**Kick-off memo: hand vise for fine bench work**

Jewellers, watchmakers and model makers file and polish small parts that fingers can't hold. They want a slim hand vise: one hand holds the tool and the other works. We plan 1,000 a year.

**What it must do**
- Hold flat parts up to 12 mm wide, 3 mm pins laid crosswise and wire from 0.5 mm laid lengthwise.
- Open from zero to at least 8 mm, and let the user set the gap to 0.1 mm.
- Keep the work on the tool's long axis at every opening, because users roll the tool between their fingers as they file.
- Grip with at least 200 N at the jaw tips, for no more hand effort than 1 N·m if it is turned or 80 N if it is squeezed.
- Stay shut with the hand off.
- Take that full effort at any opening without bending anything for good.
- Take a 60 N sideways push from a file on work that stands out 15 mm beyond the jaws.
- Leave no marks on polished steel.

**Size and surroundings**
- It goes into a tool-roll pocket that takes 175 x 40 x 25 mm, at whatever setting it was left.
- Mass: 180 g at most, since it is held for hours.
- It meets damp hands, metal dust and polishing paste. Users will clean and grease it.

**Making and cost**
- The maker is a small turning and milling shop. There is no money for dies or moulds, and one person assembles at a bench press.
- Factory cost: 45 euros or less.

The designer's answer:

**Keeping the work on the axis**

Three demands shape the layout: the work stays central, the grip holds with the hand off, and the tool rolls between the fingers.

Crossed pliers come first to mind. With 80 N of squeeze and jaws reaching 28 mm, 200 N at the tips needs handles 70 mm long. An 8 mm opening then moves each handle 10 mm. Two handles 10 mm thick fill the 40 mm pocket, and I still need a latch finer than 0.1 mm at the jaws. Two bowed handles also don't roll.

A screw across two hinged arms holds by itself. Arms 8 mm thick and 4 mm apart at the screw, a 5 mm head and a 14 mm wing nut make 39 mm. It just fits, but the nut sticks out on one side, in the way of fingers and file.

So I put the screw on the long axis. A round handle carries a cone, which runs as a nut on a fixed stud. The cone spreads the tails of two levers, each rocking on its own pivot in a crossbar, and the jaws at the other ends close equally. The fingers hold the crossbar while the other hand turns the handle. The M8 x 1.25 thread has a helix angle of 3.2 degrees, well below its friction angle even in fresh grease, so it holds without a latch.

**Where the torque goes**

The pivots stand 25 mm apart. With the jaws shut, the tips are 27.9 mm below the pivots and the cone touches the tails 20.4 mm above them, at a cone radius of 8.4 mm. I take greased friction as 0.15. If each tail presses with N newtons, friction on the cone takes 2 x 0.15 x 8.4 = 2.52 N·mm per newton and the thread takes 0.43. One newton-metre therefore gives N = 339 N. Through the levers that is 339 x 18.6 / 27.9 = 226 N at the tips.

Friction on the cone eats 85% of the torque, so a slim taper buys little. At the same contact, 20 degrees included would give 9% more force for about 55% more travel. At 40 degrees the grip falls to 206 N, with hardly any margin. I choose 30 degrees. The full stroke is then 13.5 mm, or 10.8 turns, for 9.5 mm at the tips.

Wide open, the contact sits higher on the tails and at a smaller cone radius. The same torque gives 344 N there, and about 500 N if fresh grease brings friction down to 0.10. That is the strength case for levers, pins and pivots.

**Levers, crossbar and stud**

Dies are out, so the levers are laser cut from annealed 420 stainless plate, drilled and milled, hardened through to about 50 HRC and ground to 4.5 mm. One outline serves both sides. The working ramp is crowned at R40, so the cone bears on an arc and not on a corner. At the pivot the lever is 9.8 mm deep. The 500 N case bends it with 500 x 29.5 = 14.8 N·m, about 215 MPa. The pressed-in pivot pin adds its own stress, and I estimate 650 MPa of tension together in an average fit. Tempered plate yields near 700. With the pin's pressure on the bore added, even an average fit goes past that. At 50 HRC the yield is near 1,300 MPa. In the tightest fit, 0.02 mm, the pin alone stretches the eye with 650 MPa, and gripping makes it 865. The pin also presses on the bore, with 340 MPa in an average fit and 500 in the tightest. By von Mises that comes to about 870 and 1,200 MPa, and filing raises it to about 990 and 1,300. Hardening may warp the levers and add grinding. The return spring's seat lies right beside the eye, so it runs out in a 12 mm arc and leaves no corner there.

The pivot pins grip the levers and turn in both cheeks of the crossbar. That gives a bearing 11 mm across, against 4.5 mm if the levers turned on fixed pins.

The crossbar is milled from tempered 420 bar, 34 x 10 x 12 mm. Its two slots are open at the ends, so a disc cutter can make them. Their floors also stop the levers at full opening, with the tails 0.9 mm clear of the stud. Small springs between crossbar and levers open the jaws and keep the tails on the cone.

Filing sizes the stud. At full opening the cone's thread starts 68 mm from the file, so 60 N makes 4.1 N·m. In the M8 thread root that is 154 MPa. An M6 stud would see about 380 MPa, and a thread notch can triple that, past yield. The stud is pressed in from below. Its countersunk head takes the pull, and the press fit takes the torque.

**Jaws that don't mark**

Hardened steel jaws would scratch. Acetal wouldn't, but in the 500 N case the lower jaw pin carries 1.1 kN and presses on the jaw with about 53 MPa, under which acetal creeps while the vise stays shut. Free-cutting brass takes it. Each jaw is 14 mm wide, slotted over the lever's nose and held by two 2.5 mm pins, 1.5 diameters from the brass edge. A cross notch 1.2 mm deep takes the 3 mm pin, and a lengthwise groove 0.25 mm deep takes wire. I set the faces parallel at a 2 mm gap, close to where a 3 mm pin sits in the notches. When the tips touch, the heels stand 0.8 mm apart, so fine wire is gripped at the tips.

The jaw pins are soft wire, 2.4 mm thick, squeezed to fill their holes and riveted flush. At 2 mm the lower ones would see 180 MPa in shear in the 500 N case, about the limit of soft wire. At 2.5 mm they see 115, and one size serves all four. Cut wire makes a cheap pin, and it leaves no play once set.

**Cone and handle**

The cone is turned from 420, tapped, hardened through and ground on the taper. The handle has a volume of 16.3 cm³: 44 g in aluminium, 126 g in steel. Steel would take the tool from 160 g to about 240 g, so it is 6061-T6, turned and anodised. A 20.5 mm knurled grip needs 98 N at its rim for 1 N·m, where a 10 mm one would need 200 N. The waist narrows to 10 mm for the fingertips. The cone's knurled spigot is pressed into the handle with 0.05 mm of interference. I estimate that this holds 6 N·m.

**Putting it together**

There are no catalogue parts; the springs are coiled to size from 0.4 mm wire.

1. Press the stud into the crossbar from below.
2. Fit a jaw to each lever, set both pins and rivet them.
3. Put a greased spring in its pocket and push the lever in against it.
4. Slide the pivot pin through the first cheek, which guides it, and press it into the lever.
5. Press the cone into the handle.
6. Grease taper, ramps and thread, pinch the jaws shut and screw the handle on.

**Against the memo**

- Flats of 12 mm: met; the face is 13.4 mm wide inside its chamfers.
- 3 mm pin crosswise: met; the notches seat about 2 to 3.4 mm.
- Wire of 0.5 mm: to be tested. The grooves suit 0.4 mm, but play may put the tips 0.15 mm out of line.
- Opening: met at the tips, 0 to 9.5 mm; the heels of the faces open to only 6.7 mm.
- Setting to 0.1 mm: met; it takes at least 37 degrees of turn.
- Work on the axis: to be tested, for the same play.
- 200 N: to be tested. Greased, I calculate 226 N at the worst place, which is shut, less about 5 N for friction in the pivots. That rests on the assumed 0.15; at 0.17 it misses, and the taper would have to be slimmer. Run dry, it falls to about 77 N, and 420 on 420 will score. The user has to keep it greased.
- Stays shut: met, by the thread; its helix angle is 3.2 degrees, against a friction angle of 6.6 in fresh grease at 0.10.
- Full effort at any opening: met by calculation, but to be tested in the tightest pin fit. Wide open in fresh grease, the levers see about 870 MPa in an average fit and 1,200 in the tightest, against a yield near 1,300. Filing takes the tightest fit up to that yield, so the pin's interference, now up to 0.02 mm, must be cut before release. The lower jaw pins see 115 MPa in shear, where soft wire takes about 180.
- Filing: missed for most flats, otherwise to be tested. The stud sees 154 MPa, or about 460 if the thread notch triples it, and holds a single push against a yield near 700. Rolling the tool reverses that bending, so its fatigue has to be worked out before release. One lever sees about 125 MPa at its eye on top of the stress from gripping, which can use up its margin in the tightest pin fit. The work may also slip: 60 N at 15 mm twists a thin 12 mm flat with 900 N·mm, and even at a friction of 0.5 the tips hold only 2 x 0.5 x 226 x 3 = 678. A 3 mm flat is held at the heels of the faces, 11 mm deeper, where 60 x 26 = 1,560 N·mm meets only 2 x 0.5 x 427 x 3 = 1,281. I see no cheap way to more grip, so I ask the buyer whether such work may rest on a bench pin.
- No marks: to be tested; brass is softer than the steel it holds.
- Pocket: met; 156 mm long fully open, 169 mm with the handle backed off to the stud's end, 36 mm wide, 20.8 mm thick.
- Mass: met, about 160 g.
- Damp hands, dust and paste: to be tested. Nothing is sealed, so the user has to clean out the grit. The main parts are stainless steel, brass or anodised aluminium, but the jaw pins are only blackened and the springs rely on grease. If they rust, both have to change to stainless wire.
- Making: met for dies and moulds, since no piece needs them. Riveting the jaw pins flush at a bench press is to be tested.
- Cost: not costed; the shop has to price the pieces and assembly against the 45 euros. Identical levers and jaws, tempered bar and cut-wire pins serve it; hardening and grinding the levers add to it.

Two weak points remain. At 8 mm the faces taper by 12 degrees toward the heel, so thick work tends to slide out at the tips. That is to be tested: each face leans 6 degrees, so the work slips if polishing paste brings friction below 0.105. If a trial shows this, the faces must be set parallel at a wider gap. The levers have only 0.05 mm of side play, which protects the wire grooves but needs careful grinding.

Open points:

- The buyer's answer on filing flats holds up the release. If they may not rest on a bench pin, a stronger grip has to be worked out, which the model below doesn't have.
- Also before release, the pivot pins' interference must be cut and the stud's fatigue worked out.

design.py (build123d, millimetres) builds the pieces and their assembly, and ends with product, the parts list, where each made piece names the folder of its shop programs. Its other words: bodies: what moves as one, the first standing still; joins: how the copies of a body hold; joints: a tree, each at 0 in the pose drawn; stops: copies that meet at the end of a range; followers: pushed along until they touch; springs: their two ends; order: each copy with the way it comes from, and how far; show: about six seconds of the product at work; stands: false if it is held, hung or bolted down; set: formed after fitting; comes_out: pulls right out; yearly: how many are made in a year; spec: the ratings, loads, sizes and flows of such a product; tolerances: datums, sizes and fits that matter, by piece.

FILE: design.py
"""Hand vise: the handle screws a cone between the tails of two levers, which close the brass jaws."""
from math import acos, asin, atan2, cos, degrees, hypot, radians, sin, tan

from build123d import *


# Block
BLOCK_L, BLOCK_W, BLOCK_H, BLOCK_EDGE = 34, 12, 10, 0.4
CORNER_L, CORNER_ANGLE = 4, 30
PIVOT_X, PIVOT_D = 12.5, 3.5
SIDE_PLAY = 0.05  # of a lever in its slot
WEB_X = 6.3  # the slot floors stop the levers at full opening
POCKET_D, POCKET_X, POCKET_Z = 3.2, 5, -2.6  # spring pockets
STUD_HOLE_D, SINK_D = 8, 9.4  # reamed, and countersunk from below for the stud's head

# Jaw, from the tip of its gripping face
JAW_L, JAW_W, JAW_H, JAW_EDGE, JAW_CORNER_R = 13, 14, 18.5, 0.3, 0.5
FACE_H, RELIEF_L, TIP_L, BEVEL_H = 11, 5, 8, 8.5
NOTCH_Z, NOTCH_DEPTH = 5, 1.2
PIN_HEAD_D, PINS = 3.5, [(9.2, 13.6), (7.8, 7.2)]  # soft pins, riveted flush into 90 degree countersinks on both sides
PIN_D, PIN_WIRE_D = 2.5, 2.4  # the drilled holes, and the wire that swells to fill them
GROOVE_DEPTH = 0.25  # lengthwise V for wire from 0.4 mm
FLOOR_TIP_X, FLOOR_TOP_X, PUSH_PLAY = 2.8, 5.6, 0.03  # the slot is a push fit on the lever

# Lever, from its pivot, with the gripping face upright
LEVER_T, LEVER_CORNER_R = 4.5, 0.4
JAW_X, JAW_Z = -11.5, -28.3
INNER_X, KNEE_Z = -5.5, 16.5
RAMP_R = 40  # the ramp is slightly crowned, so that the cone bears on an arc through the stroke
TAIL_Z, TAIL_IN_X, TAIL_OUT_X = 27.5, -2.4, -0.4
HOLLOW, HOLLOW_R, SHOULDER, BACK_R = (1.5, 12.5), 80, (5.3, 4.7), 62
SEAT_DEPTH, SEAT_Z, SEAT_H, SEAT_R = 1, -4.8, 4.5, 0.5  # spring seat
RUN_OUT_R = 12  # beside the eye, where the lever is stressed most, the seat runs out in a long arc
EYE_TIGHT = 0.02  # the eye is ground after hardening, and grips the pivot pin
NOSE_PLAY, NOSE_SHORT = 0.4, 0.5  # the nose stays off the slot's floor and inside the brass tip

# Stud, from the face of its head, which lies flush in the block's underside
STUD_M, STUD_PITCH, STUD_L = 8, 1.25, 40  # M8 6H/6g, self-locking
COLLAR_H = 2.8  # plain shank above the block
NECK_D, NECK_L, NECK_R, NECK_ANGLE = 6.2, 3.2, 0.8, 30  # thread relief
HEAD_D, SHANK_TIGHT, SHANK_LEAD = 9, 0.03, 0.1  # the head takes the pull, the pressed shank torque and bending

# Cone, from its small end
CONE_D, CONE_L, CONE_ANGLE, RIM_H, STEP_H = 10.5, 13.5, 15, 0.3, 0.7
BAND_D, CONE_H = 15, 16.5
SOCKET_D, SPIGOT_L, SPIGOT_TIGHT = 10, 8, 0.05  # a straight knurl (drawn plain), ground to size and pressed into the handle
LEAD_L, LEAD_DROP, ROOT_R = 1, 0.3, 0.4  # the spigot's lead-in and root
RECESS_D, RECESS_L = 8.5, 1.5  # passes over the collar, so that the jaws always clamp first
NUT_L, CLEAR_D = 11, 8.2  # beyond its thread the cone is drilled clear of the stud

# Handle, from its seat on the cone
HANDLE_L, FLARE_D, FLARE_Z, WAIST_R = 88, 16, 1.5, 85
GRIP_D, GRIP_Z, DOME_H, DOME_R = 20.5, 53.5, 14, 9
KNURL_DEPTH, KNURL_TEETH, KNURL_ROWS = 0.15, 44, 28  # rolled diamond knurl: its crests rise as far as its roots sink
SOCKET_L, SOCKET_EDGE, BORE_D, BORE_L = 8.6, 0.5, 8.5, 13  # socket, and room for the stud's end

# Pivot pin, from its middle; only its domes stand out of the block
PIVOT_DOME_D, PIVOT_DOME_H, PIVOT_LEAD_L = 3.1, 0.3, 0.5
PIVOT_PLAY = 0.02  # it turns with the lever in both cheeks, a long bearing that keeps the jaws in line

# Return spring
SPRING_D, SPRING_WIRE, SPRING_COILS, SPRING_FREE, SPRING_L = 3, 0.4, 3, 4.5, 2.9

RIM_D = CONE_D + 2 * CONE_L * tan(radians(CONE_ANGLE))
SLOT_W, JAW_SLOT_W = LEVER_T + SIDE_PLAY, LEVER_T + PUSH_PLAY
SPIGOT_D, SHANK_D, PIVOT_PIN_D = SOCKET_D + SPIGOT_TIGHT, STUD_HOLE_D + SHANK_TIGHT, PIVOT_D - PIVOT_PLAY
EYE_D, PIN_HEAD_H = PIVOT_PIN_D - EYE_TIGHT, (PIN_HEAD_D - PIN_D) / 2
KNURL_L = HANDLE_L - DOME_H - GRIP_Z
NECK_Z, NECK_RAMP = BLOCK_H + COLLAR_H, (STUD_M - NECK_D) / 2 / tan(radians(NECK_ANGLE))
LEVER_PINS = [(JAW_X + x, JAW_Z + z) for x, z in PINS]
RAMP = RadiusArc((INNER_X, KNEE_Z), (TAIL_IN_X, TAIL_Z), RAMP_R)
RUN_OUT_Z = SEAT_Z + SEAT_H + RUN_OUT_R * sin(acos(1 - SEAT_DEPTH / RUN_OUT_R))

# Tilt of a lever with the jaw tips together, and the height of its pivot
SHUT = degrees(asin(PIVOT_X / hypot(JAW_X, JAW_Z)) - atan2(-JAW_X, -JAW_Z))
OPEN = degrees(atan2(BLOCK_H / 2, PIVOT_X - WEB_X) - acos(-INNER_X / hypot(BLOCK_H / 2, PIVOT_X - WEB_X)))
PIVOT_Z = (JAW_X + TIP_L) * sin(radians(SHUT)) - JAW_Z * cos(radians(SHUT))


def cone_height(tilt):
    """Height of the cone's small end when it touches the ramps of levers at this tilt."""
    centre, angle = RAMP.arc_center.rotate(Axis.Z, -tilt), radians(CONE_ANGLE)
    return PIVOT_Z + centre.Y - (PIVOT_X + centre.X - CONE_D / 2 - RAMP_R / cos(angle)) / tan(angle)


def block_outline():
    x, z, drop = BLOCK_L / 2, BLOCK_H / 2, CORNER_L * tan(radians(CORNER_ANGLE))
    half = [(x - CORNER_L, -z), (x, drop - z), (x, z - drop), (x - CORNER_L, z)]
    with BuildSketch() as outline:
        Polygon(*half, *[(-u, -v) for u, v in half], align=None)
    return outline.sketch


def make_block():
    with BuildPart() as block:
        with BuildSketch(Plane.XZ):
            add(block_outline())
        extrude(amount=BLOCK_W / 2, both=True)
        chamfer(block.faces().filter_by(Axis.Y).edges(), BLOCK_EDGE)
        with Locations((WEB_X, 0, 0), Location((-WEB_X, 0, 0), (0, 0, 180))):
            Box(BLOCK_L, SLOT_W, BLOCK_H, align=(Align.MIN, Align.CENTER, Align.CENTER), mode=Mode.SUBTRACT)
        with Locations(Plane.XZ), Locations((PIVOT_X, 0), (-PIVOT_X, 0)):
            Hole(PIVOT_D / 2)
        with Locations(Location((0, 0, -BLOCK_H / 2), (180, 0, 0))):
            CounterSinkHole(STUD_HOLE_D / 2, SINK_D / 2, counter_sink_angle=90)
        with BuildSketch(Plane.YZ.offset(POCKET_X)), Locations((0, POCKET_Z)):
            Circle(POCKET_D / 2)
        pocket = extrude(amount=WEB_X - POCKET_X, mode=Mode.SUBTRACT)
        mirror(pocket, Plane.YZ, mode=Mode.SUBTRACT)
    return block.part


def jaw_outline():
    with BuildSketch() as outline:
        Polygon((0, 0), (TIP_L, 0), (JAW_L, BEVEL_H), (JAW_L, JAW_H), (RELIEF_L, JAW_H), (0, FACE_H), align=None)
        fillet(outline.vertices().sort_by_distance((JAW_L, JAW_H))[0], JAW_CORNER_R)
    return outline.sketch


def make_jaw():
    with BuildPart() as jaw:
        with BuildSketch(Plane.XZ):
            add(jaw_outline())
        extrude(amount=JAW_W / 2, both=True)
        chamfer(jaw.faces().filter_by(Axis.Y).edges(), JAW_EDGE)
        with BuildSketch(Plane.XZ):
            Polygon((FLOOR_TIP_X, 0), (JAW_L, 0), (JAW_L, JAW_H), (FLOOR_TOP_X, JAW_H), align=None)
        extrude(amount=JAW_SLOT_W / 2, both=True, mode=Mode.SUBTRACT)
        with Locations(*[Location((x, s * JAW_W / 2, z), (-s * 90, 0, 0)) for x, z in PINS for s in (1, -1)]):
            CounterSinkHole(PIN_D / 2, PIN_HEAD_D / 2, JAW_W / 2, counter_sink_angle=90)
        with BuildSketch(Plane.XZ), Locations((0, NOTCH_Z)):
            RegularPolygon(NOTCH_DEPTH, 4)
        extrude(amount=JAW_W / 2, both=True, mode=Mode.SUBTRACT)
        with BuildSketch():
            RegularPolygon(GROOVE_DEPTH, 4)
        extrude(amount=JAW_H, mode=Mode.SUBTRACT)
    return jaw.part


def lever_outline():
    knee, tip = (INNER_X, KNEE_Z), (TAIL_IN_X, TAIL_Z)
    heel, nose_z = (JAW_X + JAW_L, JAW_Z + BEVEL_H), JAW_Z + NOSE_SHORT
    nose = [(JAW_X + TIP_L + NOSE_SHORT * (JAW_L - TIP_L) / BEVEL_H, nose_z), (JAW_X + FLOOR_TIP_X + NOSE_PLAY, nose_z)]
    seat = [(INNER_X, SEAT_Z), (INNER_X + SEAT_DEPTH, SEAT_Z), (INNER_X + SEAT_DEPTH, SEAT_Z + SEAT_H)]
    with BuildSketch() as outline:
        with BuildLine():
            RadiusArc(knee, tip, RAMP_R)
            Line(tip, (TAIL_OUT_X, TAIL_Z))
            hollow = RadiusArc((TAIL_OUT_X, TAIL_Z), HOLLOW, -HOLLOW_R)
            TangentArc(HOLLOW, SHOULDER, tangent=hollow % 1)
            RadiusArc(SHOULDER, heel, BACK_R)
            Polyline(heel, *nose, (INNER_X, JAW_Z + JAW_H), *seat)
            TangentArc(seat[-1], (INNER_X, RUN_OUT_Z), tangent=(0, 1))
            Line((INNER_X, RUN_OUT_Z), knee)
        make_face()
        ends = outline.vertices().group_by(Axis.Y)
        fillet(ends[0] + ends[-1], LEVER_CORNER_R)
        fillet(outline.vertices().sort_by_distance(seat[1])[0], SEAT_R)
    return outline.sketch


def make_lever():
    with BuildPart() as lever:
        with BuildSketch(Plane.XZ):
            add(lever_outline())
            Circle(EYE_D / 2, mode=Mode.SUBTRACT)
            with Locations(*LEVER_PINS):
                Circle(PIN_D / 2, mode=Mode.SUBTRACT)
        extrude(amount=LEVER_T / 2, both=True)
    return lever.part


def make_stud():
    head, shank, stud, neck = HEAD_D / 2, SHANK_D / 2, STUD_M / 2, NECK_D / 2
    with BuildPart() as part:
        with BuildSketch(Plane.XZ) as section:
            Polygon((0, 0), (head, 0), (head, SINK_D / 2 - head), (shank, SINK_D / 2 - shank), (shank, BLOCK_H - SHANK_LEAD),
                    (stud, BLOCK_H), (stud, NECK_Z), (neck, NECK_Z), (neck, NECK_Z + NECK_L - NECK_RAMP), (stud, NECK_Z + NECK_L),
                    (stud, STUD_L - stud + neck), (neck, STUD_L), (0, STUD_L), align=None)
            fillet(section.vertices().sort_by_distance((0, NECK_Z))[:2], NECK_R)
        revolve(axis=Axis.Z)
    return part.part


def make_cone():
    top, spigot = CONE_H + SPIGOT_L, SPIGOT_D / 2
    with BuildPart() as cone:
        with BuildSketch(Plane.XZ) as section:
            Polygon((0, 0), (CONE_D / 2, 0), (RIM_D / 2, CONE_L), (RIM_D / 2, CONE_L + RIM_H),
                    (BAND_D / 2, CONE_L + RIM_H + STEP_H), (BAND_D / 2, CONE_H), (spigot, CONE_H),
                    (spigot, top - LEAD_L), (spigot - LEAD_DROP, top), (0, top), align=None)
            fillet(section.vertices().sort_by_distance((spigot, CONE_H))[0], ROOT_R)
        revolve(axis=Axis.Z)
        with Locations(Location((0, 0, 0), (180, 0, 0))):
            CounterBoreHole(STUD_M / 2, RECESS_D / 2, RECESS_L)
        with Locations((0, 0, RECESS_L + NUT_L)):
            Cylinder(CLEAR_D / 2, top, align=(Align.CENTER, Align.CENTER, Align.MIN), mode=Mode.SUBTRACT)
    return cone.part


def handle_dome():
    """Two tangent arcs, from the end of the grip to the axis."""
    rise, step = DOME_H - DOME_R, GRIP_D / 2 - DOME_R
    flank_r = DOME_R + (rise**2 + step**2) / (2 * step)
    with BuildLine() as dome:
        flank = JernArc((GRIP_D / 2, HANDLE_L - DOME_H), (0, 1), flank_r, degrees(asin(rise / (flank_r - DOME_R))))
        TangentArc(flank @ 1, (0, HANDLE_L), tangent=flank % 1)
    return dome.edges()


def handle_knurl():
    """The grip's section is a star whose points shift by half a tooth from row to row."""
    radii, step = (GRIP_D / 2 + KNURL_DEPTH, GRIP_D / 2 - KNURL_DEPTH), KNURL_L / KNURL_ROWS
    with BuildPart() as knurl:
        for row in range(KNURL_ROWS + 1):
            with BuildSketch(Plane.XY.offset(GRIP_Z + row * step)):
                Polygon(*[Vector(radii[(k + row) % 2], 0).rotate(Axis.Z, k * 180 / KNURL_TEETH) for k in range(2 * KNURL_TEETH)], align=None)
        loft(ruled=True)
    return knurl.part


def make_handle():
    dome, knurl = handle_dome(), handle_knurl()
    with BuildPart() as handle:
        with BuildSketch(Plane.XZ):
            with BuildLine():
                Polyline((0, HANDLE_L), (0, 0), (BAND_D / 2, 0), (FLARE_D / 2, FLARE_Z))
                RadiusArc((FLARE_D / 2, FLARE_Z), (GRIP_D / 2, GRIP_Z), WAIST_R)
                Line((GRIP_D / 2, GRIP_Z), (GRIP_D / 2, HANDLE_L - DOME_H))
                add(dome)
            make_face()
        revolve(axis=Axis.Z)
        with Locations(Location((0, 0, 0), (180, 0, 0))):
            CounterSinkHole(SOCKET_D / 2, SOCKET_D / 2 + SOCKET_EDGE, SOCKET_L, counter_sink_angle=90)
            Hole(BORE_D / 2, BORE_L)
        with Locations((0, 0, GRIP_Z + KNURL_L / 2)):
            Cylinder(GRIP_D, KNURL_L, mode=Mode.SUBTRACT)
        add(knurl)
    return handle.part


def make_pivot_pin():
    end, rim = BLOCK_W / 2 + PIVOT_DOME_H, (PIVOT_DOME_D / 2, BLOCK_W / 2)
    with BuildPart() as pin:
        with BuildSketch(Plane.XZ):
            with BuildLine():
                TangentArc((0, end), rim, tangent=(1, 0))
                Polyline(rim, (PIVOT_PIN_D / 2, BLOCK_W / 2 - PIVOT_LEAD_L), (PIVOT_PIN_D / 2, 0), (0, 0), (0, end))
            make_face()
        revolve(axis=Axis.Z)
        mirror(about=Plane.XY)
    return pin.part


def make_spring():
    with BuildPart() as spring:
        with BuildSketch():
            Circle(SPRING_D / 2)
            Circle(SPRING_D / 2 - SPRING_WIRE, mode=Mode.SUBTRACT)
        extrude(amount=SPRING_L)
    return spring.part


def make_jaw_pin():
    with BuildPart() as pin:
        with BuildSketch(Plane.XZ):
            Polygon((0, 0), (PIN_D / 2, 0), (PIN_D / 2, JAW_W / 2 - PIN_HEAD_H), (PIN_HEAD_D / 2, JAW_W / 2), (0, JAW_W / 2), align=None)
        revolve(axis=Axis.Z)
        mirror(about=Plane.XY)
    return pin.part


if __name__ == "__main__":
    lever, jaw, pin, pivot, spring = make_lever(), make_jaw(), make_jaw_pin(), make_pivot_pin(), make_spring()
    sides = [Rot(0, 0, 0), Rot(0, 0, 180)]
    arms = [side * Location((PIVOT_X, 0, PIVOT_Z), (0, SHUT, 0)) for side in sides]
    assembly = Compound(children=[
        Location((0, 0, PIVOT_Z)) * make_block(),  # Block-1
        Location((0, 0, PIVOT_Z - BLOCK_H / 2)) * make_stud(),  # Stud-1
        Location((0, 0, cone_height(SHUT))) * make_cone(),  # Cone-1
        Location((0, 0, cone_height(SHUT) + CONE_H)) * make_handle(),  # Handle-1
        *[arm * lever for arm in arms],  # Lever
        *[arm * Location((JAW_X, 0, JAW_Z)) * jaw for arm in arms],  # Jaw
        *[arm * Location((x, 0, z), (90, 0, 0)) * pin for arm in arms for x, z in LEVER_PINS],  # Jaw pin
        *[arm * Rot(90, 0, 0) * pivot for arm in arms],  # Pivot pin
        *[side * Location((POCKET_X, 0, PIVOT_Z + POCKET_Z), (0, 90, 0)) * spring for side in sides],  # Spring
    ])

SWING = SHUT - OPEN
TWIST_OPEN = 360 * (cone_height(OPEN) - cone_height(SHUT)) / STUD_PITCH
TWIST_OFF = 360 * (PIVOT_Z - BLOCK_H / 2 + STUD_L - cone_height(SHUT)) / STUD_PITCH
SIDES = [(1, "right lever", 1), (2, "left lever", -1)]
GRIP_FORCE = 200  # newtons at the tips, with 1 N m on the handle; taper, ramps, thread and pivots run in MoS2 grease
FILE_FORCE = 60  # newtons across the jaws
STEEL = "stainless steel 420"  # block and stud are cut from stock that is sold quenched and tempered, 28 HRC; the levers are hardened to 50 HRC
PIN_STEEL = "cold-heading steel C10C"

product = {
    "name": "Hand vise with brass jaws",
    "yearly": 1000,
    "pieces": {
        "Block": {"folder": "block", "material": STEEL, "finish": "blackened steel"},
        "Stud": {"folder": "stud", "material": STEEL, "finish": "blackened steel", "threads": [
            {"male": True, "d": STUD_M, "pitch": STUD_PITCH, "from": [0, 0, NECK_Z + NECK_L], "to": [0, 0, STUD_L]}]},
        "Cone": {"folder": "cone", "material": STEEL, "finish": "stainless steel", "threads": [
            {"male": False, "d": STUD_M, "pitch": STUD_PITCH, "from": [0, 0, RECESS_L], "to": [0, 0, RECESS_L + NUT_L]}]},
        "Handle": {"folder": "handle", "material": "aluminium 6061-T6", "finish": "#1c242e anodised aluminium"},
        "Lever": {"folder": "lever", "material": STEEL, "finish": "blackened steel"},
        "Jaw": {"folder": "jaw", "material": "brass C360", "finish": "brass"},
        "Jaw pin": {"folder": "jaw_pin", "material": PIN_STEEL, "finish": "blackened steel", "set": True},
        "Pivot pin": {"folder": "pivot_pin", "material": STEEL, "finish": "blackened steel"},
        "Spring": {"folder": "spring", "material": "spring steel", "finish": "spring steel"},
    },
    "bodies": {
        "head": ["Block-1", "Stud-1"],
        "handle": ["Cone-1", "Handle-1"],
        **{name: [f"Lever-{n}", f"Pivot pin-{n}", f"Jaw-{n}", f"Jaw pin-{2 * n - 1}", f"Jaw pin-{2 * n}"] for n, name, _ in SIDES},
    },
    "joins": [
        ["Stud-1", "Block-1", "press"],
        ["Cone-1", "Handle-1", "press"],
        *[[f"Pivot pin-{n}", f"Lever-{n}", "press"] for n in (1, 2)],
        *[[f"Jaw pin-{k}", f"Jaw-{n}", "stake"] for n in (1, 2) for k in (2 * n - 1, 2 * n)],
    ],
    "joints": [
        # The thread locks itself and holds the setting. The jaws touch at 0; tightening takes up to one turn more
        {"name": "twist", "type": "screw", "on": "head", "moves": "handle", "at": [0, 0, cone_height(SHUT)], "axis": [0, 0, 1],
         "pitch": STUD_PITCH, "range": [0, TWIST_OFF], "comes_out": True},
        *[{"name": name, "type": "hinge", "on": "head", "moves": name, "at": [s * PIVOT_X, 0, PIVOT_Z], "axis": [0, -s, 0],
           "range": [0, SWING]} for _, name, s in SIDES],
    ],
    "followers": [{"joint": name, "between": [f"Lever-{n}", "Cone-1"], "toward": 1} for n, name, _ in SIDES],
    "stops": [
        {"joint": "twist", "at": 0, "between": ["Cone-1", "Lever-1"]},  # the cone wedges between both levers at once
        *[{"joint": name, "at": 0, "between": ["Jaw-1", "Jaw-2"]} for _, name, _ in SIDES],
        *[{"joint": name, "at": SWING, "between": [f"Lever-{n}", "Block-1"]} for n, name, _ in SIDES],
    ],
    "springs": [{"copy": f"Spring-{n}", "from": ["head", [s * POCKET_X, 0, PIVOT_Z + POCKET_Z]],
                 "to": [name, [s * (POCKET_X + SPRING_L), 0, PIVOT_Z + POCKET_Z]]} for n, name, s in SIDES],
    "order": [
        {"put": ["Block-1"]},
        {"put": ["Stud-1"], "from": [0, 0, -1], "travel": 45},
        *[step for n, name, s in SIDES for step in (
            {"group": name, "steps": [
                {"put": [f"Lever-{n}"]},
                {"put": [f"Jaw-{n}"], "from": [-s, 0, 0], "travel": 15},
                {"put": [f"Jaw pin-{2 * n - 1}", f"Jaw pin-{2 * n}"], "from": [0, -1, 0], "travel": 20}]},
            {"put": [f"Spring-{n}"], "from": [s, 0, 0], "travel": 20},
            {"put": [f"@{name}"], "from": [s, 0, 0], "travel": 25},
            {"put": [f"Pivot pin-{n}"], "from": [0, 1, 0], "travel": 20})],  # the first cheek guides it into the lever
        {"group": "handle", "steps": [{"put": ["Cone-1"]}, {"put": ["Handle-1"], "from": [0, 0, 1], "travel": 15}]},
        {"put": ["@handle"], "from": [0, 0, 1], "travel": 35},  # greased, and screwed on while the jaws are pinched shut
    ],
    "show": [{"move": {"twist": TWIST_OPEN}, "seconds": 3}, {"move": {"twist": 0}, "seconds": 3}],
    "stands": False,  # held in the hand; it only balances on its shut jaws

    "tolerances": {
        "Block": {"datums": [[0, BLOCK_W / 2 - 1, -BLOCK_H / 2], [PIVOT_X, BLOCK_W / 2 - 1, 0], [-PIVOT_X, BLOCK_W / 2 - 1, 0]],
                  "features": [{"at": [0, 0, 2], "d": STUD_HOLE_D, "size": "H6"},
                               *[{"at": [PIVOT_X - PIVOT_D, s * SLOT_W / 2, 0], "place": 0.01} for s in (1, -1)],
                               *[{"at": [x, s * (BLOCK_W / 2 - 1), 0], "d": PIVOT_D, "size": "H6"} for x in (PIVOT_X, -PIVOT_X) for s in (1, -1)]]},
        "Stud": {"features": [{"at": [SHANK_D / 2, 0, BLOCK_H / 2], "size": "h7"}]},
        "Pivot pin": {"features": [{"at": [PIVOT_PIN_D / 2, 0, 1], "size": "h5"}]},
        "Cone": {"features": [{"at": [SPIGOT_D / 2, 0, CONE_H + SPIGOT_L / 2], "size": "h6"}]},
        "Handle": {"features": [{"at": [SOCKET_D / 2, 0, SOCKET_L / 2], "size": "H7"}]},
        "Lever": {"datums": [[0, -LEVER_T / 2, PIVOT_D], [0, 0, 0], [LEVER_PINS[1][0], 0, LEVER_PINS[1][1]]],
                  "features": [{"at": [0, LEVER_T / 2, PIVOT_D], "place": 0.01}, {"at": [0, 0, 0], "d": EYE_D, "size": "H6"}]},
        "Jaw": {"datums": [[TIP_L, -JAW_SLOT_W / 2, FACE_H], *[[x, JAW_W / 2 - 1, z] for x, z in PINS]],
                "features": [{"at": [TIP_L, s * JAW_SLOT_W / 2, FACE_H], "place": 0.01} for s in (1, -1)]},
    },

    "spec": {
        "size": [36, GRIP_D + 2 * KNURL_DEPTH, 141], "grams": 160,
        "work": [{"drive": "twist", "by": "hand", "out": "right lever", "travel": SWING, "newtons": GRIP_FORCE * -JAW_Z}],
        "loads": [{"joint": "twist", "newton_metres": 1},
                  *[{"on": f"Jaw-{n}", "newtons": GRIP_FORCE, "way": [s, 0, 0], "at": [0, 0, 2]} for n, _, s in SIDES],
                  {"on": "Jaw-1", "newtons": FILE_FORCE, "way": [0, 1, 0], "at": [0, 0, 0]}],
    },
}
